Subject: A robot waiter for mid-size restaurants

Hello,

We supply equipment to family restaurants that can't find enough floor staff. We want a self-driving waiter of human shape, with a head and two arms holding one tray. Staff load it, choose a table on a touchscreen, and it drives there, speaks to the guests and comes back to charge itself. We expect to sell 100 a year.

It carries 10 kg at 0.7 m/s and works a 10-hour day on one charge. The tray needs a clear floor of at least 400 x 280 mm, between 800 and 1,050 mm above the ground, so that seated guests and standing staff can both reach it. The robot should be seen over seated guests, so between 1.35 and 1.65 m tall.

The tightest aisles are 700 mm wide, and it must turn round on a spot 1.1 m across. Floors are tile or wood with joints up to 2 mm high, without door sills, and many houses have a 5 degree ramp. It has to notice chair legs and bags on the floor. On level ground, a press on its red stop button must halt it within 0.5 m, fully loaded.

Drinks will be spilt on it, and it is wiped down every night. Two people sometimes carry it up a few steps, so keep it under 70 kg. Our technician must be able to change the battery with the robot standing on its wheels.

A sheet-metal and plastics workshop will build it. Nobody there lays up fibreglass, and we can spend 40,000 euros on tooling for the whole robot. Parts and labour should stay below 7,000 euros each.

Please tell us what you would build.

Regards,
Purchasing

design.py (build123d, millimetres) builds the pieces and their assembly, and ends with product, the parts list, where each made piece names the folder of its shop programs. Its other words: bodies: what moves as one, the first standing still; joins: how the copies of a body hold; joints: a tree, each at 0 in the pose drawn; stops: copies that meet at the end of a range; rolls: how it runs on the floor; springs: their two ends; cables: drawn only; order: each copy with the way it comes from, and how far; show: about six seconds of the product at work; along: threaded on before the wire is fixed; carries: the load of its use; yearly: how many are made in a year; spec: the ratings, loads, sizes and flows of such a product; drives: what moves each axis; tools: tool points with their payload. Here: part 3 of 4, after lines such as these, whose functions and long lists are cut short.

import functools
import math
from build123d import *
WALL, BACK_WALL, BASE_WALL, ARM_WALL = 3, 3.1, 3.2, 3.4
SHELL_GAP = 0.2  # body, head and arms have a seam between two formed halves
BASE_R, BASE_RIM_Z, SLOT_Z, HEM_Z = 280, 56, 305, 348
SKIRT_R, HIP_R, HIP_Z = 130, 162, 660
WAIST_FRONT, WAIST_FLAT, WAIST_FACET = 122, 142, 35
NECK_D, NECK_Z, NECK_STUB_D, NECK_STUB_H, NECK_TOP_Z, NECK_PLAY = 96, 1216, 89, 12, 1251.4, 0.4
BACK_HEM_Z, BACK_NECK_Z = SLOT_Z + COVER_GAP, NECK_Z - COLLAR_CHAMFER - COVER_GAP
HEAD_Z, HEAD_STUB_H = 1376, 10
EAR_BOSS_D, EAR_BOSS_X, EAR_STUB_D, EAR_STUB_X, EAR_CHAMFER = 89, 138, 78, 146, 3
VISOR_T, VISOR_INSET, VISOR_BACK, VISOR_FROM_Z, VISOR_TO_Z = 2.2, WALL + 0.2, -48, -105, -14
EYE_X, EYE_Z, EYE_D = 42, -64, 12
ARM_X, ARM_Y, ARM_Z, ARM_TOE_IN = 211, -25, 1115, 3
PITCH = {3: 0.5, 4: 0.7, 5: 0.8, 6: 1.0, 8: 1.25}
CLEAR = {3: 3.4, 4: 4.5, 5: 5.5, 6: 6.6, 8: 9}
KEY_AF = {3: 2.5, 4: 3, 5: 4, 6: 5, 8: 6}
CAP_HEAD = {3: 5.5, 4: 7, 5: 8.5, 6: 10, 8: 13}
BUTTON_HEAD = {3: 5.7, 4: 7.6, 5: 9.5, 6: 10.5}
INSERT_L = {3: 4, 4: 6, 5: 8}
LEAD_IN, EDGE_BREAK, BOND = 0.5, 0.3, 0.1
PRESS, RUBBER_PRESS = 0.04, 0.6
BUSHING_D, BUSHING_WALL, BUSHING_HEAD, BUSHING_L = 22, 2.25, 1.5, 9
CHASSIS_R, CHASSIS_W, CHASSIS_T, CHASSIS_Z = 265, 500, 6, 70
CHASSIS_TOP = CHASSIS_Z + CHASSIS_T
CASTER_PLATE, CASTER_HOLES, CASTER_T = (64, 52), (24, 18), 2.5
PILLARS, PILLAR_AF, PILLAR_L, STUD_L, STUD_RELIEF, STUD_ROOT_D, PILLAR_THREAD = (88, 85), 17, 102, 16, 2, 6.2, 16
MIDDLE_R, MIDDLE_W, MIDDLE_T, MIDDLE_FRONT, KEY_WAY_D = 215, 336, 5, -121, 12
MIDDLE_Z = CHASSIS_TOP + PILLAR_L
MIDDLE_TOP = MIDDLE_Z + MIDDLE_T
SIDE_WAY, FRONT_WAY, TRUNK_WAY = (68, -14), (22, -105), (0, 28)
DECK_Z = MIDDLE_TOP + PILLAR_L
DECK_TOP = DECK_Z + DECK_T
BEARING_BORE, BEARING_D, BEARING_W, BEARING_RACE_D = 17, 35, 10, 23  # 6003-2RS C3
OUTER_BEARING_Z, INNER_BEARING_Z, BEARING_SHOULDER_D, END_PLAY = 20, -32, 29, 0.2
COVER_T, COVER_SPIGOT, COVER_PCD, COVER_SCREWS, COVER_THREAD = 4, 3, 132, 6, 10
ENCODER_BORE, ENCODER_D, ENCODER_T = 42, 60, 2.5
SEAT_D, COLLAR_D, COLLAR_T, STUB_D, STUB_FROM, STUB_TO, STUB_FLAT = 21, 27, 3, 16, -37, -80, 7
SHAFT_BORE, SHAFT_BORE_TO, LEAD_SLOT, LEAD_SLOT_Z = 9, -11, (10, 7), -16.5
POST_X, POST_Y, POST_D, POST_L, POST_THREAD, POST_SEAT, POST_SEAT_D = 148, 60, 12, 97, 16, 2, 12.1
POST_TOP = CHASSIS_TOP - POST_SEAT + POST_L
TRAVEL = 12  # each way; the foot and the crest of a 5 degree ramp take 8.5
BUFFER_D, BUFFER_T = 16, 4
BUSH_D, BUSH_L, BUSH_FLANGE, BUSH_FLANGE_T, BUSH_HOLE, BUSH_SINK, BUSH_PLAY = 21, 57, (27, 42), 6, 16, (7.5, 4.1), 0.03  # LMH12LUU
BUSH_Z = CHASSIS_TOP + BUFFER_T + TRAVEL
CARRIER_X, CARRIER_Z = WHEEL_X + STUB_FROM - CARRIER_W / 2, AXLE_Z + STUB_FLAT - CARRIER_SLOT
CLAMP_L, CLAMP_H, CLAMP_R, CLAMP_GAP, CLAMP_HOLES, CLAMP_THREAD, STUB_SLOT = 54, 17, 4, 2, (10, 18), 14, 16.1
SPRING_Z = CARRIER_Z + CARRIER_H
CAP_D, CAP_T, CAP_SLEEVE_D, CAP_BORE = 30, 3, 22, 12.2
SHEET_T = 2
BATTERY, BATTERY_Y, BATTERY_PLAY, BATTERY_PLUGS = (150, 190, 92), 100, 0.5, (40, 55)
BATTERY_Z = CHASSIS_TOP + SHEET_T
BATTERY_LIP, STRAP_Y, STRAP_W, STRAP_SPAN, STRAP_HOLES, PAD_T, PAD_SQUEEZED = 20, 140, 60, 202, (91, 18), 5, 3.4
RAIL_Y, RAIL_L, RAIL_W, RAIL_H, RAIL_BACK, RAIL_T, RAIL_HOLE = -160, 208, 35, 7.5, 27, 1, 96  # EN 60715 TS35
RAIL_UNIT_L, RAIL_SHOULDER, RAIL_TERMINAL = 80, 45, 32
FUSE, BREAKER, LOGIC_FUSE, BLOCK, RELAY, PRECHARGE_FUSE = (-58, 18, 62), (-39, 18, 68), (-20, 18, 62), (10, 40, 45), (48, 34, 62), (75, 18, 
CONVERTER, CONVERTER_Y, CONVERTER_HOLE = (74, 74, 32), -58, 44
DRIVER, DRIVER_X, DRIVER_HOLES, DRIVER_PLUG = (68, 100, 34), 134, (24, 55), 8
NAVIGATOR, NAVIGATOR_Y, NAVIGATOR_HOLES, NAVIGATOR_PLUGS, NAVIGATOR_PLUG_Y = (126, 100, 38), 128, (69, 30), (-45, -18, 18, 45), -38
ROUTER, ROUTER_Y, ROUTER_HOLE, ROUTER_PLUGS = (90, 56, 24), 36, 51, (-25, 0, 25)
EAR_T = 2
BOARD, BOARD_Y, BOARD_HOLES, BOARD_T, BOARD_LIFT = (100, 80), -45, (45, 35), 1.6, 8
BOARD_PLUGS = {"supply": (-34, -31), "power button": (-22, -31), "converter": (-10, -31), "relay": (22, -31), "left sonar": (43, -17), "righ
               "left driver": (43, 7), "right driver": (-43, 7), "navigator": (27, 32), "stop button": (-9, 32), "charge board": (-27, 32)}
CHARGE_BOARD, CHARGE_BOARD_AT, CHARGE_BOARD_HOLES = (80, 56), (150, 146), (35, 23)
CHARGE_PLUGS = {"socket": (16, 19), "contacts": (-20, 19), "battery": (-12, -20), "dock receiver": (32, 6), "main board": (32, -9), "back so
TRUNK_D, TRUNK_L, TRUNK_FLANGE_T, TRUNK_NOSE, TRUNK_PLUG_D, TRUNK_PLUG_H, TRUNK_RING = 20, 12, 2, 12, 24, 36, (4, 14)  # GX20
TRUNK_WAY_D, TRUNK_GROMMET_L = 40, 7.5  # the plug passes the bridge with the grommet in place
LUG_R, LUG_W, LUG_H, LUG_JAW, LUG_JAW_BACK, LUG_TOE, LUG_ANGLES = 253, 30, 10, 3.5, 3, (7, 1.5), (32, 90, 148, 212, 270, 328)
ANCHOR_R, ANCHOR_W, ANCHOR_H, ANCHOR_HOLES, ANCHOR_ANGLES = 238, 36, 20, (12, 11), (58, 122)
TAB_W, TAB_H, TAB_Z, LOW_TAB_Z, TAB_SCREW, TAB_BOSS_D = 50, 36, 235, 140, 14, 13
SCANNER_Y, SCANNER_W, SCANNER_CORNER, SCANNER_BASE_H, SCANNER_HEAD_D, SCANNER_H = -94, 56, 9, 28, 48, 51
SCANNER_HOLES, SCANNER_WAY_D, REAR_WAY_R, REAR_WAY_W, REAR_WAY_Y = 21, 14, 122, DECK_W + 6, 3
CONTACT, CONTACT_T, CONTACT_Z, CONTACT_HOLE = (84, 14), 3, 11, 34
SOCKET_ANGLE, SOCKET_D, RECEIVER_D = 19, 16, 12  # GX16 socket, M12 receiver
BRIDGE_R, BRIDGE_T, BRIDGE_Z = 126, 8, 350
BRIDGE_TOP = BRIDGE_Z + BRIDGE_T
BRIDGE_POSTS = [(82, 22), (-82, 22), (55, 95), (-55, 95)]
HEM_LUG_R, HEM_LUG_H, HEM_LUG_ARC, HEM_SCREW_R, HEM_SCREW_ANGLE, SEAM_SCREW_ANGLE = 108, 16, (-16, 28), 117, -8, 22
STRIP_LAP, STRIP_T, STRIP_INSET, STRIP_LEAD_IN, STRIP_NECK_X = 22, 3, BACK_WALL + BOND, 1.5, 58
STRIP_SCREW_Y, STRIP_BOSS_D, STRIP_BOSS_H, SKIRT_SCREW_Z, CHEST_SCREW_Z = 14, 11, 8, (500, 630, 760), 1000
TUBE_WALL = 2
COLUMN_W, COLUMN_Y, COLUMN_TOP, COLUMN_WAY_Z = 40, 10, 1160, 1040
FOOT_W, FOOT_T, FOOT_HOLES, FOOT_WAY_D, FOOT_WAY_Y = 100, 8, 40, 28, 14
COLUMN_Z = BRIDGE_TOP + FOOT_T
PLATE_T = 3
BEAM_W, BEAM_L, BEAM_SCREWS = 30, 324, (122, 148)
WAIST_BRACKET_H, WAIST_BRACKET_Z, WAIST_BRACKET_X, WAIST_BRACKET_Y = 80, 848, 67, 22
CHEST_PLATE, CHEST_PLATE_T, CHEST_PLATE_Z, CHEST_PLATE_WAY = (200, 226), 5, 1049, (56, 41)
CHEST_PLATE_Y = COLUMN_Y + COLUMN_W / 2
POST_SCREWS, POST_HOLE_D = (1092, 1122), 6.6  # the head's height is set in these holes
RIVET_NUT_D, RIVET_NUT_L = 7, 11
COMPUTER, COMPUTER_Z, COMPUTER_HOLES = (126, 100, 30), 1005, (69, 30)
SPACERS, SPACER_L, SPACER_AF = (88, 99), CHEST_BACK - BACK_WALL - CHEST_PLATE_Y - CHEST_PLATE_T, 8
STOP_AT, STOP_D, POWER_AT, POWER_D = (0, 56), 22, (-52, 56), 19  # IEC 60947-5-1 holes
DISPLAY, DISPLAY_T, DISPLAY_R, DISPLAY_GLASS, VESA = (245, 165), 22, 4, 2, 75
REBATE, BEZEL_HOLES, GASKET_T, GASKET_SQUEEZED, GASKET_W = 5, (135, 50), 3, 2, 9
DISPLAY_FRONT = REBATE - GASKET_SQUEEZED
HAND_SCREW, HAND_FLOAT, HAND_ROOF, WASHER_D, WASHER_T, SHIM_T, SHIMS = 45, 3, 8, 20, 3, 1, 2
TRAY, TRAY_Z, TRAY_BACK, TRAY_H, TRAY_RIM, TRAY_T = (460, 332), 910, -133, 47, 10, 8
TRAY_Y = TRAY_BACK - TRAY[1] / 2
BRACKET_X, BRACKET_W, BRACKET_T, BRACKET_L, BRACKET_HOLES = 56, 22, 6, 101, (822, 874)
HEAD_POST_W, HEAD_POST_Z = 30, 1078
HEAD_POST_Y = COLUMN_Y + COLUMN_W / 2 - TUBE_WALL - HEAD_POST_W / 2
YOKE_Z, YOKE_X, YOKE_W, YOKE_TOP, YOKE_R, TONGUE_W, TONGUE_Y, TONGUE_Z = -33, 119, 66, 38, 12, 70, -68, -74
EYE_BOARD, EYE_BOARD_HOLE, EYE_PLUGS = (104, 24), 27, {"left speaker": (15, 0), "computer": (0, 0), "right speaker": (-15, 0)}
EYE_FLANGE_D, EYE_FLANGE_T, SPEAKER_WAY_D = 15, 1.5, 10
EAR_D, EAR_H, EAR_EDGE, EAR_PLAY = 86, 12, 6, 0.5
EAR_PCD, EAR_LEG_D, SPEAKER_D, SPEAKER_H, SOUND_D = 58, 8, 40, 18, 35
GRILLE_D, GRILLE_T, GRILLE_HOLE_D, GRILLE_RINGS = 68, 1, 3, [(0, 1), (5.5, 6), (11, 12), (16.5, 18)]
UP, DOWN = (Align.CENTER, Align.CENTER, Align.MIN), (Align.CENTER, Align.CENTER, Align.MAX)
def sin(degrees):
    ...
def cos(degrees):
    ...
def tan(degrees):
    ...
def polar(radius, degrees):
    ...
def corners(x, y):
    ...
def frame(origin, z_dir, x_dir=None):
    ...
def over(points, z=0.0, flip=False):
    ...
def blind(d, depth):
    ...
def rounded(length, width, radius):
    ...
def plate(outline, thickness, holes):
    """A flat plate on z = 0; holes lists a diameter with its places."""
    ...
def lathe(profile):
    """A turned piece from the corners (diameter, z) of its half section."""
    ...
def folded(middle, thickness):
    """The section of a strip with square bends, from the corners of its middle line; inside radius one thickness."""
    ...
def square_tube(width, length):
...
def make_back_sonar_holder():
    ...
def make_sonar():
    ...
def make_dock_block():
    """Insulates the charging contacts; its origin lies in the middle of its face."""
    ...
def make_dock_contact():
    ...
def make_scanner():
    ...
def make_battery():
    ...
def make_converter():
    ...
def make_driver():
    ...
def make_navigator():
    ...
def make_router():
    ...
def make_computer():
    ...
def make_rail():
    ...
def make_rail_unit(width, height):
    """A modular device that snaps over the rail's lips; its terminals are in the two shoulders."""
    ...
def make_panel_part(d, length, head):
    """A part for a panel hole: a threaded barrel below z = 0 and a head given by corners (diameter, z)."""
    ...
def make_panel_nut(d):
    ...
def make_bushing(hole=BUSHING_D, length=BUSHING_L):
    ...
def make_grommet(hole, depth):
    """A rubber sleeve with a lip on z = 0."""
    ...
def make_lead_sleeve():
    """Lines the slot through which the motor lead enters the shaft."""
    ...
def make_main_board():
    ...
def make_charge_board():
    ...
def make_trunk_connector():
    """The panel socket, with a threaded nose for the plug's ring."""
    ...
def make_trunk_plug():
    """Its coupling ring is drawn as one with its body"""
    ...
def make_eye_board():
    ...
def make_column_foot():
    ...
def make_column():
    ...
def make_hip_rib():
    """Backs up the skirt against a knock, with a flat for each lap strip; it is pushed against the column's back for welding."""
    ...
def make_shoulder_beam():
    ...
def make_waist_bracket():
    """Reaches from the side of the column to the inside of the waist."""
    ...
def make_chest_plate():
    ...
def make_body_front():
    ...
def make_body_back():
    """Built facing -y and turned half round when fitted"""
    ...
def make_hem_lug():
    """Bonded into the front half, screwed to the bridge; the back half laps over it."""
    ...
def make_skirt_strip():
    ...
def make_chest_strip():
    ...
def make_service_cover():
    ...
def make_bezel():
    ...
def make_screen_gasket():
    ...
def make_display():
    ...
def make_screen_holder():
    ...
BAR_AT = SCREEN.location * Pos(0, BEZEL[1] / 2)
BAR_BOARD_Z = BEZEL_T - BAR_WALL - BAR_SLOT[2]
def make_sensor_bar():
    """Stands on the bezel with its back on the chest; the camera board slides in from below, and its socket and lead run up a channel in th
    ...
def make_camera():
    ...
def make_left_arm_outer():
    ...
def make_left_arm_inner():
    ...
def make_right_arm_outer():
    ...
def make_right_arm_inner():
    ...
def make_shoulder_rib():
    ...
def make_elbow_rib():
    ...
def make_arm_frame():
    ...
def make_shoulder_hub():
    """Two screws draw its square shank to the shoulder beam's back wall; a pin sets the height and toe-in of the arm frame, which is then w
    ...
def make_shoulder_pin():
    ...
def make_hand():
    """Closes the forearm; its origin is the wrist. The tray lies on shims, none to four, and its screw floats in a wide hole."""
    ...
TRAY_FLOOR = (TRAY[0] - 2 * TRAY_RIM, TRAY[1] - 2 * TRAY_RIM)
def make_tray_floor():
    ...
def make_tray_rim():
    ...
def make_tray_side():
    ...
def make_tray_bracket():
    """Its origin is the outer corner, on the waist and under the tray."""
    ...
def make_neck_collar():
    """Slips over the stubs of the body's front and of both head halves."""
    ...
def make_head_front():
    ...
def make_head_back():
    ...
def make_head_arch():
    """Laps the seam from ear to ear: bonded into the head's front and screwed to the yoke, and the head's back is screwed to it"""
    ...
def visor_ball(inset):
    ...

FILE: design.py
def make_visor():
    """A cap of the head's inside, bonded behind the window."""
    with BuildPart() as visor:
        add(shell(visor_ball(0), visor_ball(VISOR_T), [(eye, EYE_D) for eye in EYES]))
        with Locations((0, VISOR_BACK, VISOR_FROM_Z)):
            Box(2 * EAR_STUB_X, EAR_STUB_X, VISOR_TO_Z - VISOR_FROM_Z, align=(Align.CENTER, Align.MAX, Align.MIN), mode=Mode.INTERSECT)
    return visor.part


EYE_PROFILE = [(EYE_D - 0.7, 0), (EYE_D - 0.1, -0.3), (EYE_D - 0.1, -VISOR_T - 0.3), (EYE_FLANGE_D, -VISOR_T - 0.3), (EYE_FLANGE_D, -VISOR_T - 0.3 - EYE_FLANGE_T)]


def make_eye_lens():
    return lathe([(0, 0), *EYE_PROFILE, (0, EYE_PROFILE[-1][1])])


def make_head_post():
    with BuildPart() as post:
        add(square_tube(HEAD_POST_W, HEAD_Z + YOKE_Z - HEAD_POST_Z))
        with Locations(*[radial(HEAD_POST_W / 2, 90, z - HEAD_POST_Z) for z in POST_SCREWS]):
            blind(RIVET_NUT_D, 2 * TUBE_WALL)
    return post.part


YOKE_SCREWS = [*[radial(YOKE_X, angle, 0) * Pos(*hole) for angle in (0, 180) for hole in EAR_HOLES],
               *[radial(-TONGUE_Y, -90, EYE_Z) * Pos(side * EYE_BOARD_HOLE, 0) for side in (1, -1)]]


def make_head_yoke():
    """Reaches from ear to ear, with a tongue for the eye board; its origin is the centre of the head."""
    half = PLATE_T / 2
    x, z = YOKE_X - half, YOKE_Z + half
    with BuildPart() as yoke:
        extrude(Plane.XZ * folded([(-x, YOKE_TOP), (-x, z), (x, z), (x, YOKE_TOP)], PLATE_T), amount=YOKE_W / 2, both=True)
        fillet(yoke.edges().filter_by(Axis.X).group_by(Axis.Z)[-1], YOKE_R)
        extrude(Plane.YZ * folded([(0, z), (TONGUE_Y + half, z), (TONGUE_Y + half, TONGUE_Z)], PLATE_T), amount=TONGUE_W / 2, both=True)
        with Locations((0, HEAD_POST_Y, YOKE_Z + PLATE_T)):
            blind(BUSHING_D, PLATE_T)
        with Locations(radial(YOKE_X, 0, 0), radial(YOKE_X, 180, 0)):
            blind(SPEAKER_WAY_D, PLATE_T)
        with Locations(*YOKE_SCREWS):
            blind(3, PLATE_T)
        with Locations(*ARCH_SCREWS):
            blind(CLEAR[3], PLATE_T)
    return yoke.part


def make_ear():
    """Slips over the stubs of both head halves and stands on the yoke with three legs."""
    with BuildPart() as ear:
        Cylinder(EAR_D / 2, EAR_H, align=UP)
        fillet(ear.edges().sort_by(Axis.Z)[-1], EAR_EDGE)
        Cylinder(EAR_STUB_D / 2 + EAR_PLAY, EAR_DEPTH, align=UP, mode=Mode.SUBTRACT)
        chamfer(ear.edges().group_by(Axis.Z)[0].sort_by(SortBy.RADIUS)[0], EAR_CHAMFER)
        with Locations((0, 0, EAR_DEPTH)):
            Cylinder(SPEAKER_D / 2 + 2.5, 3, align=DOWN)
            blind(SPEAKER_D + 0.4, 3)
        Hole(SOUND_D / 2)
        with Locations(*over(EAR_HOLES, EAR_DEPTH)):
            Cylinder(EAR_LEG_D / 2, EAR_DEPTH + EAR_BOSS_X - YOKE_X, align=DOWN)
            Hole(CLEAR[3] / 2)
    return ear.part


def make_ear_grille():
    return plate(Circle(GRILLE_D / 2), GRILLE_T, [(CLEAR[3], EAR_HOLES), (GRILLE_HOLE_D, [polar(r, k * 360 / n) for r, n in GRILLE_RINGS for k in range(n)])])


def make_speaker():
    return lathe([(0, -5), (12, -5), (SOUND_D - 2, 0), (SPEAKER_D, 0), (SPEAKER_D, -3), (24, -10), (24, -SPEAKER_H), (0, -SPEAKER_H)])


# ---------------------------------------------------------------- standard parts
def screw(d, length, head, socket):
    """A screw from the corners (diameter, z) of its head, with a hexagon socket."""
    with BuildPart() as part:
        add(lathe([(0, -length), (d - 1.2 * PITCH[d], -length), (d, 0.6 * PITCH[d] - length), *head, (0, head[-1][1])]))
        with BuildSketch(Plane.XY.offset(head[-1][1])):
            RegularPolygon(socket / 2, 6, major_radius=False)
        extrude(amount=-0.4 * d, mode=Mode.SUBTRACT)
    return part.part


def make_cap_screw(d, length):
    return screw(d, length, [(d, 0), (CAP_HEAD[d], 0), (CAP_HEAD[d], 0.9 * d), (CAP_HEAD[d] - 0.2 * d, d)], KEY_AF[d])


def make_button_screw(d, length):
    head = BUTTON_HEAD[d]
    return screw(d, length, [(d, 0), (head, 0), (head, 0.08 * d), (0.9 * head, 0.25 * d), (0.72 * head, 0.43 * d), (0.5 * head, 0.55 * d)], 0.62 * d)


def make_countersunk_screw(d, length):
    return screw(d, length, [(d, -0.62 * d), (2.24 * d, 0)], 0.62 * d)


def nut(d, af, height, top, depth):
    """A hexagon on z = 0 under a top given by corners (diameter, z), threaded to depth."""
    with BuildPart() as part:
        with BuildSketch():
            RegularPolygon(af / 2, 6, major_radius=False)
        extrude(amount=height)
        add(lathe([(0, height), *top, (0, top[-1][1])]))
        Cylinder(d / 2, depth, align=UP, mode=Mode.SUBTRACT)
    return part.part


def make_lock_nut():
    return nut(8, 13, 6.8, [(12.2, 6.8), (10.4, 9.2)], 9.2)


def make_hand_nut():
    return nut(5, 8, 4.7, [(7.5, 4.7), (6.4, 6.2)], 6.2)


def make_dome_nut():
    return nut(5, 8, 4, [(7.6, 4), *[(7.6 * cos(angle), 6.2 + 3.8 * sin(angle)) for angle in range(0, 90, 15)]], 7.5)


def make_insert(size):
    return lathe([(size, 0), (size + 1, 0), (size + 1, -INSERT_L[size]), (size, -INSERT_L[size])])


def make_rivet_nut():
    """Without the bulge that setting raises behind the wall"""
    return lathe([(5, 0), (RIVET_NUT_D + PRESS, 0), (RIVET_NUT_D + PRESS, -TUBE_WALL), (RIVET_NUT_D - 0.1, -TUBE_WALL), (RIVET_NUT_D - 0.1, -RIVET_NUT_L), (5, -RIVET_NUT_L)])


def make_standoff(size, af, length):
    """A hexagon spacer with a stud below and a thread above."""
    with BuildPart() as standoff:
        with BuildSketch():
            RegularPolygon(af / 2, 6, major_radius=False)
        extrude(amount=length)
        Cylinder(size / 2, size + 2, align=DOWN)
        with Locations((0, 0, length)):
            blind(size, min(length - 1.5, 3 * size))
    return standoff.part


# ---------------------------------------------------------------- assembly
SWIVELS = over(CASTERS, CHASSIS_Z)
BEARINGS = [wheel * Pos(0, 0, z) for wheel in WHEELS for z in (OUTER_BEARING_Z, INNER_BEARING_Z)]
LUGS = [Rot(0, 0, angle) * Pos(LUG_R, 0, CHASSIS_TOP) for angle in LUG_ANGLES]
STANDOFFS = over(BOARD_SCREWS, MIDDLE_TOP) + [TONGUE_AT * Pos(side * EYE_BOARD_HOLE, 0) for side in (1, -1)] + over(CHARGE_BOARD_SCREWS, CHASSIS_TOP)
CONTACTS = [DOCK_AT * Pos(0, side * CONTACT_Z, 1 - CONTACT_T) for side in (1, -1)]
DISPLAY_AT = SCREEN.location * Pos(0, 0, DISPLAY_FRONT)
BUTTONS = [HATCH_AT * Pos(*at, WALL) for at in (STOP_AT, POWER_AT)]
BOARD_Z, CHARGE_BOARD_Z = MIDDLE_TOP + BOARD_LIFT, CHASSIS_TOP + BOARD_LIFT
FACE = HEAD * Pos(0, -SHELL_GAP / 2)
FLIP = Rot(180, 0, 0)
STOP_L, POWER_L, SOCKET_L = 45, 32, 22

if __name__ == "__main__":
    assembly = Compound(children=[
        Pos(0, 0, CHASSIS_Z) * make_chassis_plate(),  # Chassis plate-1
        *[place * part for part in [make_caster_plate()] for place in SWIVELS],  # Caster plate
        *[place * part for part in [make_caster_fork()] for place in SWIVELS],  # Caster fork
        *[place * Location(CASTER_AXLE, (0, 90, 0)) * part for part in [make_caster_wheel()] for place in SWIVELS],  # Caster wheel
        *[place * part for part in [make_button_screw(6, 10)] for place in over(CASTER_SCREWS, CHASSIS_Z - CASTER_T, flip=True)],  # Caster screw

        *[place * part for part in [make_motor_shaft()] for place in WHEELS],  # Motor shaft
        *[place * part for part in [make_key()] for place in WHEELS],  # Stator key
        *[place * part for part in [make_lead_sleeve()] for place in WHEELS],  # Lead grommet
        *[place * Pos(0, 0, STUB_TO) * FLIP * part for part in [make_grommet(SHAFT_BORE, 8)] for place in WHEELS],  # Shaft grommet
        *[place * part for part in [make_stator()] for place in WHEELS],  # Stator
        *[place * part for part in [make_winding()] for place in WHEELS],  # Stator winding
        *[place * part for part in [make_sensor_board()] for place in WHEELS],  # Hall and encoder board
        *[place * part for part in [make_ring(BEARING_BORE, BEARING_RACE_D - 0.2, BEARING_W)] for place in BEARINGS],  # Bearing inner ring
        *[place * part for part in [make_ring(BEARING_RACE_D - 0.1, BEARING_D, BEARING_W)] for place in BEARINGS],  # Bearing outer ring
        *[place * part for part in [make_wheel_drum()] for place in WHEELS],  # Wheel drum
        *[place * part for part in [make_magnet_ring()] for place in WHEELS],  # Magnet ring
        *[place * part for part in [make_tyre()] for place in WHEELS],  # Tyre
        *[place * part for part in [make_motor_cover()] for place in WHEELS],  # Motor cover
        *[place * Pos(0, 0, COVER_FACE) * part for part in [make_ring(ENCODER_BORE + 0.06, ENCODER_D, ENCODER_T)] for place in WHEELS],  # Encoder ring
        *[wheel * place * part for part in [make_button_screw(4, 12)] for wheel in WHEELS for place in over(COVER_HOLES, COVER_BACK, flip=True)],  # Motor cover screw

        *[axle * Pos(CARRIER_X, 0, CARRIER_Z) * part for part in [make_wheel_carrier()] for axle in AXLES],  # Wheel carrier
        *[axle * Pos(CARRIER_X, 0, CLAMP_Z) * part for part in [make_shaft_clamp()] for axle in AXLES],  # Shaft clamp
        *[axle * Pos(CARRIER_X + x, y, CLAMP_Z) * FLIP * part for part in [make_cap_screw(6, 30)] for axle in AXLES for x, y in corners(*CLAMP_HOLES)],  # Clamp screw
        *[place * part for part in [make_bush()] for place in over(POSTS, BUSH_Z)],  # Guide bush
        *[axle * Pos(CARRIER_X + x, y, BUSH_Z + BUSH_SINK[1]) * FLIP * part for part in [make_cap_screw(4, 12)] for axle in AXLES for x, y in BUSH_SCREWS],  # Bush screw
        *[place * part for part in [make_guide_post()] for place in over(POSTS, CHASSIS_TOP - POST_SEAT)],  # Guide post
        *[place * part for part in [make_cap_screw(6, 16)] for place in over(POSTS, CHASSIS_Z, flip=True)],  # Guide post screw
        *[place * part for part in [make_ring(POST_D - RUBBER_PRESS, BUFFER_D, BUFFER_T)] for z in (CHASSIS_TOP, BUSH_Z + BUSH_L + TRAVEL) for place in over(POSTS, z)],  # Buffer
        *[place * part for part in [make_spring()] for place in over(POSTS, SPRING_Z)],  # Suspension spring
        *[place * part for part in [make_spring_cap()] for place in over(POSTS, POST_TOP)],  # Spring cap
        *[place * part for part in [make_button_screw(6, 16)] for place in over(POSTS, POST_TOP + CAP_T)],  # Spring cap screw

        Pos(0, BATTERY_Y, CHASSIS_TOP) * make_battery_tray(),  # Battery tray-1
        Pos(0, BATTERY_Y, BATTERY_Z) * make_battery(),  # Battery-1
        Pos(0, STRAP_Y, BATTERY_Z + BATTERY[2]) * make_battery_pad(),  # Battery pad-1

        Pos(0, STRAP_Y, BATTERY_Z) * make_battery_strap(),  # Battery strap-1
        *[place * part for part in [make_button_screw(5, 10)] for place in over(STRAP_SCREWS, BATTERY_Z + SHEET_T)],  # Strap screw
        Pos(0, RAIL_Y, CHASSIS_TOP) * make_rail(),  # DIN rail-1
        Pos(FUSE[0], RAIL_Y, CHASSIS_TOP) * make_rail_unit(*FUSE[1:]),  # Fuse holder-1
        Pos(BREAKER[0], RAIL_Y, CHASSIS_TOP) * make_rail_unit(*BREAKER[1:]),  # Breaker-1
        Pos(LOGIC_FUSE[0], RAIL_Y, CHASSIS_TOP) * make_rail_unit(*LOGIC_FUSE[1:]),  # Logic fuse holder-1
        Pos(BLOCK[0], RAIL_Y, CHASSIS_TOP) * make_rail_unit(*BLOCK[1:]),  # Terminal block-1
        Pos(RELAY[0], RAIL_Y, CHASSIS_TOP) * make_rail_unit(*RELAY[1:]),  # Motor relay-1
        Pos(PRECHARGE_FUSE[0], RAIL_Y, CHASSIS_TOP) * make_rail_unit(*PRECHARGE_FUSE[1:]),  # Precharge fuse holder-1
        Pos(0, CONVERTER_Y, CHASSIS_TOP) * make_converter(),  # Converter-1
        *[place * part for part in [make_button_screw(4, 6)] for place in over(CHASSIS_UNIT_SCREWS[:2], CHASSIS_TOP + RAIL_T) + over(CHASSIS_UNIT_SCREWS[2:], CHASSIS_TOP + EAR_T) + over(DECK_UNIT_SCREWS, MIDDLE_TOP + EAR_T)],  # Unit screw
        *[place * part for part in [make_pillar()] for z in (CHASSIS_TOP, MIDDLE_TOP) for place in over(corners(*PILLARS), z)],  # Deck pillar
        *[place * part for part in [make_lock_nut()] for place in over(corners(*PILLARS), CHASSIS_Z, flip=True) + over(BRIDGE_POSTS, DECK_Z, flip=True)],  # Pillar nut
        Pos(0, 0, MIDDLE_Z) * make_middle_deck(),  # Middle deck-1
        *[place * part for part in [make_bushing()] for place in over(DECK_WAYS, MIDDLE_TOP)],  # Cable bushing
        *[side * Pos(DRIVER_X, 0, MIDDLE_TOP) * part for part in [make_driver()] for side in SIDES],  # Motor driver
        Pos(0, NAVIGATOR_Y, MIDDLE_TOP) * make_navigator(),  # Navigation computer-1
        Pos(0, ROUTER_Y, MIDDLE_TOP) * make_router(),  # Router-1
        *[place * part for part in [make_standoff(3, 5.5, BOARD_LIFT)] for place in STANDOFFS],  # Board standoff
        Pos(0, BOARD_Y, BOARD_Z) * make_main_board(),  # Main board-1
        Pos(*CHARGE_BOARD_AT, CHARGE_BOARD_Z) * make_charge_board(),  # Charge board-1
        *[place * Pos(0, 0, BOARD_LIFT + BOARD_T) * part for part in [make_button_screw(3, 6)] for place in STANDOFFS],  # Board screw
        Pos(0, 0, DECK_Z) * make_top_deck(),  # Top deck-1
        Pos(*TRUNK_WAY, DECK_TOP) * make_trunk_connector(),  # Trunk connector-1
        Pos(*TRUNK_WAY, DECK_Z) * FLIP * make_panel_nut(TRUNK_D),  # Trunk connector nut-1
        Pos(*TRUNK_WAY, DECK_TOP) * make_trunk_plug(),  # Trunk plug-1
        *[place * part for part in [make_cap_screw(8, 20)] for place in over(corners(*PILLARS), DECK_TOP) + over(BRIDGE_POSTS, BRIDGE_TOP)],  # Deck screw
        Pos(0, SCANNER_Y, DECK_TOP) * make_scanner(),  # Laser scanner-1
        *[place * part for part in [make_button_screw(3, 12)] for place in over(SCANNER_SCREWS, DECK_Z, flip=True)],  # Scanner screw

        Location() * make_base_front(),  # Base front-1
        Location() * make_base_back(),  # Base back-1
        *[place * part for part in [make_seam_tab()] for place in tab_places(TAB_Z)],  # Seam tab
        *[place * part for part in [make_low_seam_tab()] for place in tab_places(LOW_TAB_Z)],  # Low seam tab
        Pos(0, 0, SLOT_Z) * make_slot_seal(),  # Slot seal-1
        Location() * make_base_filler(),  # Base filler-1
        Pos(0, 0, BASE_RIM_Z) * make_edge_trim(FRONT_SEAM),  # Front trim-1
        Pos(0, 0, BASE_RIM_Z) * make_edge_trim(BACK_SEAM),  # Back trim-1
        *[place * part for part in [make_cover_lug()] for place in LUGS],  # Cover lug
        *[place * part for part in [make_cover_anchor()] for place in ANCHORS],  # Cover anchor
        *[place * part for part in [make_cap_screw(5, 25)] for place in over(ANCHOR_SCREWS, CHASSIS_TOP + ANCHOR_H)],  # Anchor screw
        *[place * Pos(0, 0, -BASE_WALL - 2 * BOND) * part for part in [make_insert(5)] for place in COVER_SCREWS_AT],  # Cover insert
        *[place * part for part in [make_button_screw(5, 10)] for place in COVER_SCREWS_AT],  # Cover screw
        *[place * part for part in [make_sonar_holder()] for place in SONARS],  # Sonar holder
        BACK_SONAR * make_back_sonar_holder(),  # Back sonar holder-1
        *[place * part for part in [make_sonar()] for place in [*SONARS, BACK_SONAR]],  # Ultrasonic sensor
        *[place * part for part in [make_insert(3)] for place in SONAR_SCREWS],  # Sonar insert
        *[place * Pos(0, 0, BOARD_T) * part for part in [make_button_screw(3, 6)] for place in SONAR_SCREWS],  # Sonar screw
        DOCK_AT * make_dock_block(),  # Dock block-1
        *[place * part for part in [make_dock_contact()] for place in CONTACTS],  # Dock contact
        *[place * part for part in [make_insert(3)] for place in [c * Pos(side * CONTACT_HOLE, 0) for c in CONTACTS for side in (1, -1)] + [p * FLIP for p in DOCK_SCREWS + BAR_SCREWS_AT]],  # Small insert
        *[place * Pos(side * CONTACT_HOLE, 0, CONTACT_T) * part for part in [make_countersunk_screw(3, 8)] for place in CONTACTS for side in (1, -1)],  # Contact screw
        *[place * Pos(0, 0, -wall) * FLIP * part for part in [make_button_screw(3, 8)] for places, wall in ((DOCK_SCREWS, BASE_WALL), (BAR_SCREWS_AT, WALL)) for place in places],  # Inside screw
        SOCKET_AT * make_panel_part(SOCKET_D, SOCKET_L, [(19, 0), (19, 2), (16, 2), (16, 7), (13, 7), (13, 0), (0, 0)]),  # Charging socket-1
        SOCKET_AT * Pos(0, 0, -BASE_WALL - 0.3) * FLIP * make_panel_nut(SOCKET_D),  # Socket nut-1
        RECEIVER_AT * make_panel_part(RECEIVER_D, SOCKET_L, [(15, 0), (15, 2), (10, 4), (0, 5)]),  # Dock receiver-1
        RECEIVER_AT * Pos(0, 0, -BASE_WALL - 0.2) * FLIP * make_panel_nut(RECEIVER_D),  # Receiver nut-1

        *[place * part for part in [make_bridge_post()] for place in over(BRIDGE_POSTS, DECK_TOP)],  # Bridge post
        Pos(0, 0, BRIDGE_Z) * make_bridge_plate(),  # Bridge plate-1
        Pos(*TRUNK_WAY, BRIDGE_Z) * FLIP * make_bushing(TRUNK_WAY_D, TRUNK_GROMMET_L),  # Trunk grommet-1
        Pos(0, 0, BACK_HEM_Z) * make_slot_wall(),  # Slot wall-1
        Pos(0, COLUMN_Y, BRIDGE_TOP) * make_column_foot(),  # Column foot-1
        Pos(0, COLUMN_Y, COLUMN_Z) * make_column(),  # Column-1
        Pos(0, 0, HIP_Z - PLATE_T / 2) * make_hip_rib(),  # Hip rib-1
        frame((0, ARM_Y, ARM_Z), (1, 0, 0), (0, 0, -1)) * make_shoulder_beam(),  # Shoulder beam-1
        *[Location((0, 0, WAIST_BRACKET_Z), (0, angle, 0)) * part for part in [make_waist_bracket()] for angle in (0, 180)],  # Waist bracket
        *[place * part for part in [make_cap_screw(8, 16)] for place in over(FOOT_SCREWS, COLUMN_Z)],  # Foot screw
        *[place * part for part in [make_bushing()] for place in [Pos(0, COLUMN_Y) * radial(COLUMN_W / 2, a, COLUMN_WAY_Z) for a in (0, 180)] + [CHEST_PLATE_AT * p * FLIP for p in over(CHEST_WAYS)] + [HEAD * Pos(0, HEAD_POST_Y, YOKE_Z + PLATE_T)]],  # Cable bushing
        CHEST_PLATE_AT * make_chest_plate(),  # Chest plate-1
        CHEST_PLATE_AT * Pos(0, COMPUTER_Z - CHEST_PLATE_Z, CHEST_PLATE_T) * make_computer(),  # Screen computer-1
        *[CHEST_PLATE_AT * place * part for part in [make_button_screw(4, 6)] for place in over(COMPUTER_SCREWS, CHEST_PLATE_T + EAR_T)],  # Computer screw
        *[CHEST_PLATE_AT * place * part for part in [make_standoff(5, SPACER_AF, SPACER_L)] for place in over(corners(*SPACERS), CHEST_PLATE_T)],  # Back spacer

        Location() * make_body_front(),  # Body front-1
        SIDES[1] * make_body_back(),  # Body back-1
        *[Location((0, 0, SEAM_Z), (0, angle, 0)) * part for part in [make_hem_lug()] for angle in (0, 180)],  # Hem lug
        *[place * part for part in [make_cap_screw(5, 25)] for place in over(HEM_SCREWS, BRIDGE_TOP + HEM_LUG_H)],  # Hem screw
        *[place * part for part in [make_insert(4)] for place in [p * Pos(0, 0, -BACK_WALL - 2 * BOND) for p in SEAM_SCREWS] + [SCREEN.location * p for p in over(corners(*BEZEL_HOLES), flip=True)]],  # Insert
        *[side * part for part in [make_skirt_strip()] for side in SIDES],  # Skirt strip
        *[side * part for part in [make_chest_strip()] for side in SIDES],  # Chest strip
        *[place * Pos(0, 0, -STRIP_INSET - BOND) * part for part in [make_insert(4)] for place in STRIP_SCREWS],  # Strip insert
        *[place * part for part in [make_button_screw(4, 10)] for place in SEAM_SCREWS + STRIP_SCREWS],  # Seam screw
        HATCH_AT * make_service_cover(),  # Service cover-1
        *[HATCH_AT * place * part for part in [make_button_screw(5, 16)] for place in over(corners(*SPACERS), WALL)],  # Service cover screw
        BUTTONS[0] * make_panel_part(STOP_D, STOP_L, [(30, 0), (30, 8), (20, 8), (20, 15), (40, 17), (40, 23), (30, 28), (0, 30)]),  # Stop button-1
        BUTTONS[0] * Pos(0, 0, -WALL) * FLIP * make_panel_nut(STOP_D),  # Stop button nut-1
        BUTTONS[1] * make_panel_part(POWER_D, POWER_L, [(22, 0), (21, 2), (15, 2), (15, 3), (0, 3)]),  # Power button-1
        BUTTONS[1] * Pos(0, 0, -WALL) * FLIP * make_panel_nut(POWER_D),  # Power button nut-1
        SCREEN.location * make_bezel(),  # Bezel-1
        SCREEN.location * Pos(0, 0, REBATE - GASKET_T) * make_screen_gasket(),  # Screen gasket-1
        DISPLAY_AT * make_display(),  # Touchscreen-1
        DISPLAY_AT * Pos(0, 0, -DISPLAY_GLASS) * plate(rounded(*DISPLAY, DISPLAY_R), DISPLAY_GLASS, []),  # Touchscreen glass-1
        SCREEN.location * Pos(0, 0, -WALL) * FLIP * make_screen_holder(),  # Screen holder-1
        *[DISPLAY_AT * place * part for part in [make_button_screw(4, 8)] for place in over(corners(VESA / 2, VESA / 2), -DISPLAY_T - SHEET_T, flip=True)],  # VESA screw
        *[SCREEN.location * place * part for part in [make_button_screw(4, 10)] for place in over(corners(*BEZEL_HOLES), -WALL - SHEET_T, flip=True)],  # Bezel screw
        BAR_AT * make_sensor_bar(),  # Sensor bar-1
        BAR_AT * Pos(0, 0, BAR_BOARD_Z) * make_camera(),  # Camera-1

        *[place * part for part in [make_shoulder_hub()] for place in SHOULDERS],  # Shoulder hub
        *[frame((side * x, ARM_Y + BEAM_W / 2, ARM_Z), (0, 1, 0)) * part for part in [make_cap_screw(6, 20)] for side in (1, -1) for x in BEAM_SCREWS],  # Shoulder screw
        *[place * part for part in [make_arm_frame()] for place in ARMS],  # Arm frame
        *[place * SHOULDER_PIN * part for part in [make_shoulder_pin()] for place in SHOULDERS],  # Shoulder pin
        *[place * part for part in [make_shoulder_rib()] for place in ARMS],  # Shoulder rib
        *[place * part for part in [make_elbow_rib()] for place in ARMS],  # Elbow rib
        ARMS[0] * make_left_arm_outer(),  # Left arm outer-1
        ARMS[0] * make_left_arm_inner(),  # Left arm inner-1
        ARMS[1] * make_right_arm_outer(),  # Right arm outer-1
        ARMS[1] * make_right_arm_inner(),  # Right arm inner-1
        *[place * Pos(WRIST) * part for part in [make_hand()] for place in ARMS],  # Hand
        *[place * part for part in [make_ring(5.3, WASHER_D, SHIM_T)] for k in range(SHIMS, 0, -1) for place in over(TRAY_SCREWS[:2], TRAY_Z - k * SHIM_T)],  # Hand shim
        *[place * part for part in [make_ring(5.3, WASHER_D, WASHER_T)] for place in over(TRAY_SCREWS[:2], HAND_SEAT_Z - WASHER_T)],  # Hand washer
        *[Pos(side * BRACKET_X, -WAIST_FRONT, TRAY_Z) * part for part in [make_tray_bracket()] for side in (1, -1)],  # Tray bracket
        *[place * Pos(0, 0, BRACKET_T) * part for part in [make_button_screw(5, 20)] for place in BRACKET_SCREWS],  # Bracket screw
        Pos(0, TRAY_Y, TRAY_Z) * make_tray_floor(),  # Tray floor-1
        *[Pos(0, TRAY_Y) * radial(TRAY_FLOOR[1] / 2, angle, TRAY_Z + TRAY_H / 2) * part for part in [make_tray_rim()] for angle in (90, 270)],  # Tray rim
        *[Pos(0, TRAY_Y) * radial(TRAY_FLOOR[0] / 2, angle, TRAY_Z + TRAY_H / 2) * part for part in [make_tray_side()] for angle in (0, 180)],  # Tray side
        *[place * part for part in [make_countersunk_screw(5, 20)] for place in over(TRAY_SCREWS[2:], TRAY_Z + TRAY_T)],  # Tray screw
        *[place * part for part in [make_countersunk_screw(5, 30)] for place in over(TRAY_SCREWS[:2], TRAY_Z + TRAY_T)],  # Hand screw
        *[place * part for part in [make_dome_nut()] for place in over(TRAY_SCREWS[2:], TRAY_Z - BRACKET_T, flip=True)],  # Tray nut
        *[place * part for part in [make_hand_nut()] for place in over(TRAY_SCREWS[:2], HAND_SEAT_Z - WASHER_T, flip=True)],  # Hand nut

        Pos(0, 0, NECK_Z) * make_neck_collar(),  # Neck collar-1
        Pos(0, HEAD_POST_Y, HEAD_POST_Z) * make_head_post(),  # Head post-1
        *[place * part for part in [make_rivet_nut()] for place in [CHEST_PLATE_AT * p for p in over(CHEST_POST_HOLES, -TUBE_WALL)] + [p * Pos(0, 0, -WALL) for p in BRACKET_SCREWS]],  # Rivet nut
        *[CHEST_PLATE_AT * place * part for part in [make_button_screw(5, 16)] for place in over(CHEST_POST_HOLES, CHEST_PLATE_T)],  # Head post screw
        HEAD * make_head_yoke(),  # Head yoke-1
        *[ear * Pos(0, 0, YOKE_X - EAR_BOSS_X) * part for part in [make_grommet(SPEAKER_WAY_D, PLATE_T + 1)] for ear in EARS],  # Yoke grommet
        TONGUE_AT * Pos(0, 0, BOARD_LIFT) * make_eye_board(),  # Eye board-1
        FACE * make_head_front(),  # Head front-1
        SIDES[1] * FACE * make_head_back(),  # Head back-1
        HEAD * make_head_arch(),  # Head arch-1
        *[HEAD * place * Pos(0, 0, -depth) * part for part in [make_insert(3)] for places, depth in ((ARCH_SCREWS, PLATE_T), (HEAD_SCREWS, WALL + 3 * BOND)) for place in places],  # Head insert
        *[HEAD * place * part for part in [make_button_screw(3, 8)] for place in ARCH_SCREWS + HEAD_SCREWS],  # Head screw
        FACE * make_visor(),  # Visor-1
        *[FACE * place * part for part in [make_eye_lens()] for place in EYES],  # Eye lens
        *[place * part for part in [make_ear()] for place in EARS],  # Ear
        *[place * Pos(0, 0, EAR_DEPTH) * part for part in [make_speaker()] for place in EARS],  # Speaker
        *[place * Pos(0, 0, EAR_H) * part for part in [make_ear_grille()] for place in EARS],  # Ear grille
        *[ear * place * part for part in [make_button_screw(3, 35)] for ear in EARS for place in over(EAR_HOLES, EAR_H + GRILLE_T)],  # Ear screw
    ])


# ---------------------------------------------------------------- product
WHITE, BLACK, ZINC_PLATED, STAINLESS = "#f3f1e4 paint", "black paint", "zinc steel", "stainless steel 304"
STEEL, ALUMINIUM = "mild steel S235", "aluminium 6061-T6"


def made(material, finish, *names, **more):
    return {name: {"folder": name.lower().replace(" ", "_"), "material": material, "finish": finish, **more} for name in names}


def bought(what, finish, material, grams, **more):
    return {"bought": what, "finish": finish, "material": material, "grams": grams, **more}


def thread(male, d, start, end, x=0, y=0, pitch=None):
    return {"male": male, "d": d, "pitch": pitch or PITCH[d], "from": [x, y, start], "to": [x, y, end]}


def pillar_threads(length):
    return [thread(True, 8, -STUD_RELIEF, -STUD_L), thread(False, 8, length, length - PILLAR_THREAD)]


def standoff_threads(size, length):
    return [thread(True, size, 0, -size - 2), thread(False, size, length, length - min(length - 1.5, 3 * size))]


def panel_part(part, nut, what, finish, material, grams, d, length, *more_threads):
    return {part: bought(what, finish, material, grams, threads=[thread(True, d, 0, -length, pitch=1), *more_threads]),
            nut: bought(f"panel nut M{d}x1", "nickel", "brass", round(0.23 * d), threads=[thread(False, d, 0, 3, pitch=1)])}


def copies(name, last, first=1):
    return [f"{name}-{k}" for k in range(first, last + 1)]


def share(name, count, index):
    """The copies that belong to one of several like assemblies."""
    return copies(name, count * (index + 1), count * index + 1)


def put(names, way=None, travel=60):
    names = [names] if isinstance(names, str) else names
    return {"put": names} if way is None else {"put": names, "from": [round(v, 4) for v in way], "travel": travel}


def group(name, steps, way, travel):
    return [{"group": name, "steps": steps}, put("@" + name, way, travel)]


def outward(place):
    return Plane(place).z_dir


def point(place, x=0, y=0, z=0):
    return tuple((place * Pos(x, y, z)).position)


def cable(d, colour, *way, moving=None):
    """A cable along the corners of way, which are rounded to 3.6 diameters; moving is a body and the number of points on it."""
    way = [Vector(p) for p in way]
    runs = [(b - a).normalized() for a, b in zip(way, way[1:])]
    through = [(way[0], runs[0])]
    for corner, before, after in zip(way[1:], runs, runs[1:]):
        reach = 3.6 * d * tan(before.get_angle(after) / 2)
        through += [(corner - before * reach, before), (corner + after * reach, after)]
    through.append((way[-1], runs[-1]))
    body, count = moving or ("frame", 0)
    return {"d": d, "finish": f"{colour} rubber", "through": [[body if k < count else "frame", [round(v, 2) for v in p], [round(v, 3) for v in t]] for k, (p, t) in enumerate(through)]}


def arch(start, end, z):
    return start, (*start[:2], z), (*end[:2], z), end


def plug(name, pin=0):
    return BOARD_PLUGS[name][0] + pin, BOARD_Y + BOARD_PLUGS[name][1], BOARD_Z + BOARD_T


def charge_plug(name, pin=0):
    return CHARGE_BOARD_AT[0] + CHARGE_PLUGS[name][0] + pin, CHARGE_BOARD_AT[1] + CHARGE_PLUGS[name][1], CHARGE_BOARD_Z + BOARD_T


def down_to(end, z):
    return (*end[:2], z), end


def terminal(x, along):
    return x, RAIL_Y + along, CHASSIS_TOP + RAIL_SHOULDER


def outlet(x):
    return x, CONVERTER_Y, CHASSIS_TOP + CONVERTER[2] + 4


def on_navigator(k):
    return NAVIGATOR_PLUGS[k], NAVIGATOR_Y + NAVIGATOR_PLUG_Y, MIDDLE_TOP + NAVIGATOR[2] + 4


def on_router(k):
    return ROUTER_PLUGS[k], ROUTER_Y, MIDDLE_TOP + ROUTER[2] + 5


def on_battery(x, behind=0):
    return x, BATTERY_Y + BATTERY[1] / 2 + 8 + behind, BATTERY_Z + BATTERY_PLUGS[1]


def into_driver(side, y):
    return (side * SIDE_WAY[0], y, MIDDLE_TOP + 24), (side * (DRIVER_X - DRIVER[0] / 2 - DRIVER_PLUG), y, MIDDLE_TOP + 24)


def under_connector(side, y):
    return down_to((side * 4, y + TRUNK_SET_BACK, DECK_TOP - TRUNK_L), DECK_Z - 26)


def up_the_column(side, y, x, z):
    """From the trunk plug through bridge and foot, up the column, out at its side and to the chest plate's bushing."""
    from_plug = [(side * 4, y + TRUNK_SET_BACK, DECK_TOP + TRUNK_PLUG_H + rise) for rise in (0, 7)]
    return *from_plug, (side * 4, y, COLUMN_Z + 6), (side * 4, y, COLUMN_WAY_Z), (side * x, y, COLUMN_WAY_Z), (side * x, y, CHEST_PLATE_Z + CHEST_PLATE_WAY[1] + z)


def into_computer(x, z=0):
    y = CHEST_PLATE_Y + CHEST_PLATE_T + 19
    return (x, y, CHEST_PLATE_Z + CHEST_PLATE_WAY[1] + z), (x, y, COMPUTER_Z + COMPUTER[1] / 2 + 4)


def round_the_deck(place, depth, z, name):
    start = point(place, z=-depth)
    x, y = polar(MIDDLE_R + 14, math.degrees(math.atan2(start[1], start[0])))
    return start, (x, y, start[2]), (x, y, z), (*plug(name)[:2], z), plug(name)


HANDED = [("left", 1), ("right", -1)]
CASTER_NAMES = ["rear left", "rear right", "front left", "front right", "nose"]
UPWARD, DOWNWARD, FORWARD, BACKWARD = (0, 0, 1), (0, 0, -1), (0, -1, 0), (0, 1, 0)
POWER_PLUG, CHARGE_PLUG = -BATTERY_PLUGS[0], BATTERY_PLUGS[0]
PLUS, MINUS, RAIL_BEHIND = BLOCK[0] - 10, BLOCK[0] + 10, RAIL_Y + RAIL_TERMINAL
CHEST_WAY_Z, TRUNK_SET_BACK = CHEST_PLATE_Z + CHEST_PLATE_WAY[1], TRUNK_WAY[1] - FOOT_WAY_Y
EYE_BOARD_TOP = BOARD_LIFT + BOARD_T
HUB_MOTOR = "hub servo motor with 170 x 50 tyre, 24 V 150 W, 490 degrees a second, 5 N m at 7 A, 12 N m at 16 A, Hall sensors, thermistor and 4096-line encoder"
# Its parts: how many, finish, material and grams.
FIXED_PARTS = {"Motor shaft": (1, "blackened steel", "steel", 190), "Stator key": (1, "steel", "steel", 4), "Lead grommet": (1, "black rubber", "silicone", 0.2),
               "Shaft grommet": (1, "black rubber", "rubber", 0.3), "Stator": (1, "steel", "electrical steel", 880), "Stator winding": (1, "copper", "copper", 500),
               "Hall and encoder board": (1, "green plastic", "FR4", 25), "Bearing inner ring": (2, "steel", "steel", 14)}
TURNING_PARTS = {"Wheel drum": (1, "aluminium", "aluminium", 650), "Magnet ring": (1, "nickel", "steel", 380), "Tyre": (1, "black rubber", "polyurethane", 410),
                 "Motor cover": (1, "aluminium", "aluminium", 260), "Encoder ring": (1, "dark grey plastic", "ferrite", 14),
                 "Motor cover screw": (COVER_SCREWS, "blackened steel", "steel", 1.5), "Bearing outer ring": (2, "steel", "steel", 25)}
CASTER_UNIT = "swivel castor 50 mm, polyurethane, ball race, 40 kg"
DISPLAY_UNIT = "open-frame touch monitor 10.1 inch 12 V 5 W, VESA 75"


def motor_parts(parts, k):
    return [copy for name, (count, *_) in parts.items() for copy in share(name, count, k)]


def carrier_steps(k):
    return group(f"{HANDED[k][0]} carrier", [put(f"Wheel carrier-{k + 1}"), put(share("Guide bush", 2, k), DOWNWARD, 60), put(share("Bush screw", 4, k), DOWNWARD, 20)], UPWARD, 100)


def drive_steps(k):
    return [put(motor_parts(FIXED_PARTS | TURNING_PARTS, k), DOWNWARD, 180), put(f"Shaft clamp-{k + 1}", DOWNWARD, 100), put(share("Clamp screw", 4, k), DOWNWARD, 80)]


def arm_steps(k):
    name, side = HANDED[k]
    n, along = k + 1, (Plane(ARMS[k]).from_local_coords(FOREARM.z_dir) - ARMS[k].position)
    return group(f"{name} arm", [
        put(f"Arm frame-{n}"), put(f"Shoulder hub-{n}", UPWARD, 40), put(f"Shoulder pin-{n}", outward(SHOULDERS[k] * SHOULDER_PIN), 40),
        put([f"Shoulder rib-{n}", f"Elbow rib-{n}"], Plane(ARMS[k]).x_dir, 50),
        put(f"{name.title()} arm inner-1", (-side, 0, 0), 120), put(f"{name.title()} arm outer-1", (side, 0, 0), 60), put(f"Hand-{n}", along, 70)], (side, 0, 0), 120)


def with_insert(copy, number, way, travel):
    """A piece that takes one of the base cover's screws, with its insert."""
    return group(copy.lower(), [put(copy), put(f"Cover insert-{number}", outward(COVER_SCREWS_AT[number - 1]), 15)], way, travel)


def strip_steps(strip):
    inserts = [put(f"Strip insert-{k + 1}", outward(place), 15) for k, place in enumerate(STRIP_SCREWS) if STRIP_OF_SCREW[k] == strip]
    return group(strip.lower(), [put(strip), *inserts], BACKWARD, 60)


STRIPS = [*copies("Skirt strip", 2), *copies("Chest strip", 2)]
STRIP_OF_SCREW = [f"{name} strip-{n}" for n in (1, 2) for name in ["Skirt"] * len(SKIRT_SCREW_Z) + ["Chest"]]
TABS = [*copies("Seam tab", 2), *copies("Low seam tab", 2)]
RAIL_UNITS = ("Fuse holder", "Breaker", "Logic fuse holder", "Terminal block", "Motor relay", "Precharge fuse holder")

product = {
    "name": "Tray-carrying waiter robot",
    "yearly": 100,
    "pieces": {
        **made("ABS", WHITE, "Base front", "Base back", "Body front", "Body back", "Service cover", "Head front", "Head back", "Neck collar", "Left arm outer", "Left arm inner",
               "Right arm outer", "Right arm inner", "Tray floor", "Tray rim", "Tray side"),
        **made("ABS", "black plastic", "Bezel"),
        **made("acrylic", "#1c1a16 plastic", "Visor"),
        **made("acrylic", "#28a0ff plastic", "Eye lens"),
        **made("PA12", WHITE, "Hand", "Base filler"),
        **made("PA12", "#1682b4 paint", "Ear"),
        **made("PA12", BLACK, "Sensor bar"),
        **made("PA12", "light grey plastic", "Cover lug", "Cover anchor", "Seam tab", "Low seam tab", "Hem lug", "Skirt strip", "Chest strip", "Sonar holder", "Back sonar holder", "Dock block", "Shoulder rib", "Elbow rib", "Head arch"),

        **made(STEEL, BLACK, "Chassis plate", "Middle deck", "Top deck", "Battery tray", "Battery strap", "Column foot", "Column", "Hip rib", "Shoulder beam", "Waist bracket",
               "Chest plate", "Screen holder", "Shoulder hub", "Head post", "Head yoke"),
        **made("structural steel S355", BLACK, "Arm frame"),
        **made(STEEL, WHITE, "Bridge plate", "Slot wall"),
        **made("free-cutting steel 11SMnPb30", ZINC_PLATED, "Deck pillar", threads=pillar_threads(PILLAR_L)),
        **made("free-cutting steel 11SMnPb30", ZINC_PLATED, "Bridge post", threads=pillar_threads(BRIDGE_Z - DECK_TOP)),
        **made("free-cutting steel 11SMnPb30", ZINC_PLATED, "Spring cap"),
        **made("hardened shaft steel", "steel", "Guide post"),
        **made("spring steel", "blackened steel", "Suspension spring"),
        **made(ALUMINIUM, "aluminium", "Wheel carrier", "Shaft clamp"),
        **made(STAINLESS, "stainless steel", "Tray bracket", "Ear grille"),
        **made("brass C260", "nickel", "Dock contact"),
        **made("foam", "black rubber", "Battery pad", "Screen gasket"),
        **made("foam", "#f3f1e4 rubber", "Slot seal"),
        **made("FR4", "green plastic", "Main board", "Charge board", "Eye board"),

        **{name: bought(HUB_MOTOR, *looks) for name, (_, *looks) in (FIXED_PARTS | TURNING_PARTS).items()},
        "Guide bush": bought("sealed linear ball bushing LMH12LUU, 12 x 21 x 57, with oval flange", "steel", "bearing steel", 100),
        "Buffer": bought("rubber buffer ring 16 x 4 for a 12 mm rod", "black rubber", "rubber", 1),
        "Caster plate": bought(CASTER_UNIT, ZINC_PLATED, "steel", 110),
        "Caster fork": bought(CASTER_UNIT, ZINC_PLATED, "steel", 95),
        "Caster wheel": bought(CASTER_UNIT, "dark grey plastic", "polyurethane", 50),
        "Front trim": bought("EPDM edge trim with hollow bead, 1.1 m", "black rubber", "rubber", 160),
        "Back trim": bought("EPDM edge trim with hollow bead, 0.63 m", "black rubber", "rubber", 90),
        "Cable bushing": bought("rubber sleeve grommet 22 mm", "black rubber", "rubber", 2),
        "Trunk grommet": bought("rubber sleeve grommet 40 mm", "black rubber", "rubber", 3.5),
        "Yoke grommet": bought("rubber sleeve grommet 10 mm", "black rubber", "rubber", 0.2),
        "Shoulder pin": bought("grooved pin ISO 8740 5 x 36", "steel", "steel", 5.5),
        "Hand shim": bought("wide washer 5.3 x 20 x 1", "stainless steel", STAINLESS, 2.3),
        "Hand washer": bought("thick washer 5.3 x 20 x 3", "stainless steel", STAINLESS, 7),
        "Rivet nut": bought("flush rivet nut M5", ZINC_PLATED, "steel", 1.6, threads=[thread(False, 5, 0, -RIVET_NUT_L)]),
        "Battery": bought("LiFePO4 battery pack 25.6 V 20 Ah with protection board, thermistor, and a charge port with 7.5 A fuse and blocking diode", "#2458a8 plastic", "lithium cells", 5000),
        "DIN rail": bought("DIN rail TS35 x 7.5, 208 long", ZINC_PLATED, "steel", 75),
        "Fuse holder": bought("DIN rail fuse holder with fuse 10 x 38, 30 A", "light grey plastic", "plastic", 60),
        "Breaker": bought("DC circuit breaker 25 A", "white plastic", "plastic", 110),
        "Logic fuse holder": bought("DIN rail fuse holder with fuse 10 x 38, 3 A", "light grey plastic", "plastic", 60),
        "Precharge fuse holder": bought("DIN rail fuse holder with fuse 10 x 38, 1 A", "light grey plastic", "plastic", 60),
        "Terminal block": bought("DIN rail terminal block, two poles, 40 A", "grey plastic", "plastic", 90),
        "Motor relay": bought("DIN rail DC power relay, 40 A, coil 24 V 2 W", "dark grey plastic", "plastic", 150),
        "Converter": bought("DC converter 24 V to 12 V 60 W", "aluminium", "aluminium", 290),
        "Motor driver": bought("brushless servo driver 24 V, 10 A, 30 A peak, CAN, enable input, dynamic brake by a normally closed relay", "black paint", "aluminium", 350),
        "Navigation computer": bought("fanless navigation computer with inertial sensor 12 V 10 W", "aluminium", "aluminium", 600),
        "Screen computer": bought("fanless Android computer with audio amplifier 12 V 6 W", "aluminium", "aluminium", 420),
        "Router": bought("2.4 GHz router 12 V 2 W", "dark grey plastic", "plastic", 130),
        "Laser scanner": bought("360 degree laser scanner 5 V 2 W, 56 x 56 x 51", "black plastic", "plastic", 105,
                                threads=[thread(False, 3, 0, 8, x, y) for x, y in corners(SCANNER_HOLES, SCANNER_HOLES)]),
        "Ultrasonic sensor": bought("ultrasonic range sensor 5 V, RS-485, two 16 mm transducers", "black plastic", "plastic", 12),
        "Camera": bought("two-lens USB camera module 5 V with infrared lamps and microphone", "#6c6870 plastic", "FR4", 12),
        "Touchscreen": bought(DISPLAY_UNIT, "black paint", "steel", 850, threads=[thread(False, 4, -DISPLAY_T, 9 - DISPLAY_T, x, y) for x, y in corners(VESA / 2, VESA / 2)]),
        "Touchscreen glass": bought(DISPLAY_UNIT, "#1446c8 plastic", "glass", 200),
        "Speaker": bought("loudspeaker 40 mm, 4 ohm 3 W", "black plastic", "steel", 35),
        **panel_part("Stop button", "Stop button nut", "emergency stop button 22 mm, two normally closed contacts, turn to release, 24 V 3 A", "#c81e1e plastic", "plastic", 45, STOP_D, STOP_L),
        **panel_part("Power button", "Power button nut", "latching push button 19 mm, 24 V 5 A", "stainless steel", "stainless steel", 22, POWER_D, POWER_L),
        **panel_part("Charging socket", "Socket nut", "GX16 charging socket, 29.2 V 5 A", "nickel", "zinc", 14, SOCKET_D, SOCKET_L),
        **panel_part("Trunk connector", "Trunk connector nut", "GX20 keyed panel socket, 12 poles, 5 A", "nickel", "zinc", 18, TRUNK_D, TRUNK_L,
                     thread(True, TRUNK_D, TRUNK_FLANGE_T, TRUNK_NOSE, pitch=1)),
        "Trunk plug": bought("GX20 keyed cable plug with coupling ring, 12 poles, 5 A", "nickel", "zinc", 30, threads=[thread(False, TRUNK_D, TRUNK_RING[0], TRUNK_NOSE, pitch=1)]),
        **panel_part("Dock receiver", "Receiver nut", "infrared receiver M12, 5 V", "black plastic", "plastic", 6, RECEIVER_D, SOCKET_L),
        "Board standoff": bought("hexagon standoff M3 x 8, male-female", "brass", "brass", 2, threads=standoff_threads(3, BOARD_LIFT)),
        "Back spacer": bought("hexagon standoff M5 x 60, male-female", ZINC_PLATED, "steel", 25, threads=standoff_threads(5, SPACER_L)),
        **{name: {"bought": size} for size, names in {
            "ISO4762 M4x12": ["Bush screw"], "ISO4762 M5x25": ["Hem screw", "Anchor screw"], "ISO4762 M6x16": ["Guide post screw"], "ISO4762 M6x20": ["Shoulder screw"],
            "ISO4762 M6x30": ["Clamp screw"], "ISO4762 M8x16": ["Foot screw"], "ISO4762 M8x20": ["Deck screw"], "ISO7040 M8": ["Pillar nut"],
            "ISO7380 M3x6": ["Board screw", "Sonar screw"], "ISO7380 M3x8": ["Inside screw"], "ISO7380 M3x12": ["Scanner screw"], "ISO7380 M3x35": ["Ear screw"],
            "ISO7380 M4x6": ["Unit screw", "Computer screw"], "ISO7380 M4x8": ["VESA screw"], "ISO7380 M4x10": ["Bezel screw"],
            "ISO7380 M5x10": ["Strap screw"], "ISO7380 M5x16": ["Service cover screw", "Head post screw"],
            "ISO7380 M6x10": ["Caster screw"], "ISO7380 M6x16": ["Spring cap screw"],
            "INSERT M3x4": ["Small insert", "Sonar insert", "Head insert"], "INSERT M4x6": ["Insert", "Strip insert"], "INSERT M5x8": ["Cover insert"]}.items() for name in names},
        **{name: {"bought": size, "material": STAINLESS, "finish": "stainless steel"} for name, size in {
            "Bracket screw": "ISO7380 M5x20", "Tray screw": "ISO10642 M5x20", "Hand screw": "ISO10642 M5x30", "Tray nut": "DIN1587 M5", "Hand nut": "ISO7040 M5",
            "Contact screw": "ISO10642 M3x8", "Head screw": "ISO7380 M3x8", "Seam screw": "ISO7380 M4x10", "Cover screw": "ISO7380 M5x10"}.items()},
    },

    "bodies": {
        "frame": ["Chassis plate-1"],
        **{f"{name} carrier": [f"Wheel carrier-{k + 1}", f"Shaft clamp-{k + 1}", *share("Clamp screw", 4, k), *share("Guide bush", 2, k), *share("Bush screw", 4, k), *motor_parts(FIXED_PARTS, k)]
           for k, (name, _) in enumerate(HANDED)},
        **{f"{name} wheel": motor_parts(TURNING_PARTS, k) for k, (name, _) in enumerate(HANDED)},
        **{f"{name} fork": [f"Caster fork-{k + 1}"] for k, name in enumerate(CASTER_NAMES)},
        **{f"{name} caster wheel": [f"Caster wheel-{k + 1}"] for k, name in enumerate(CASTER_NAMES)},
    },
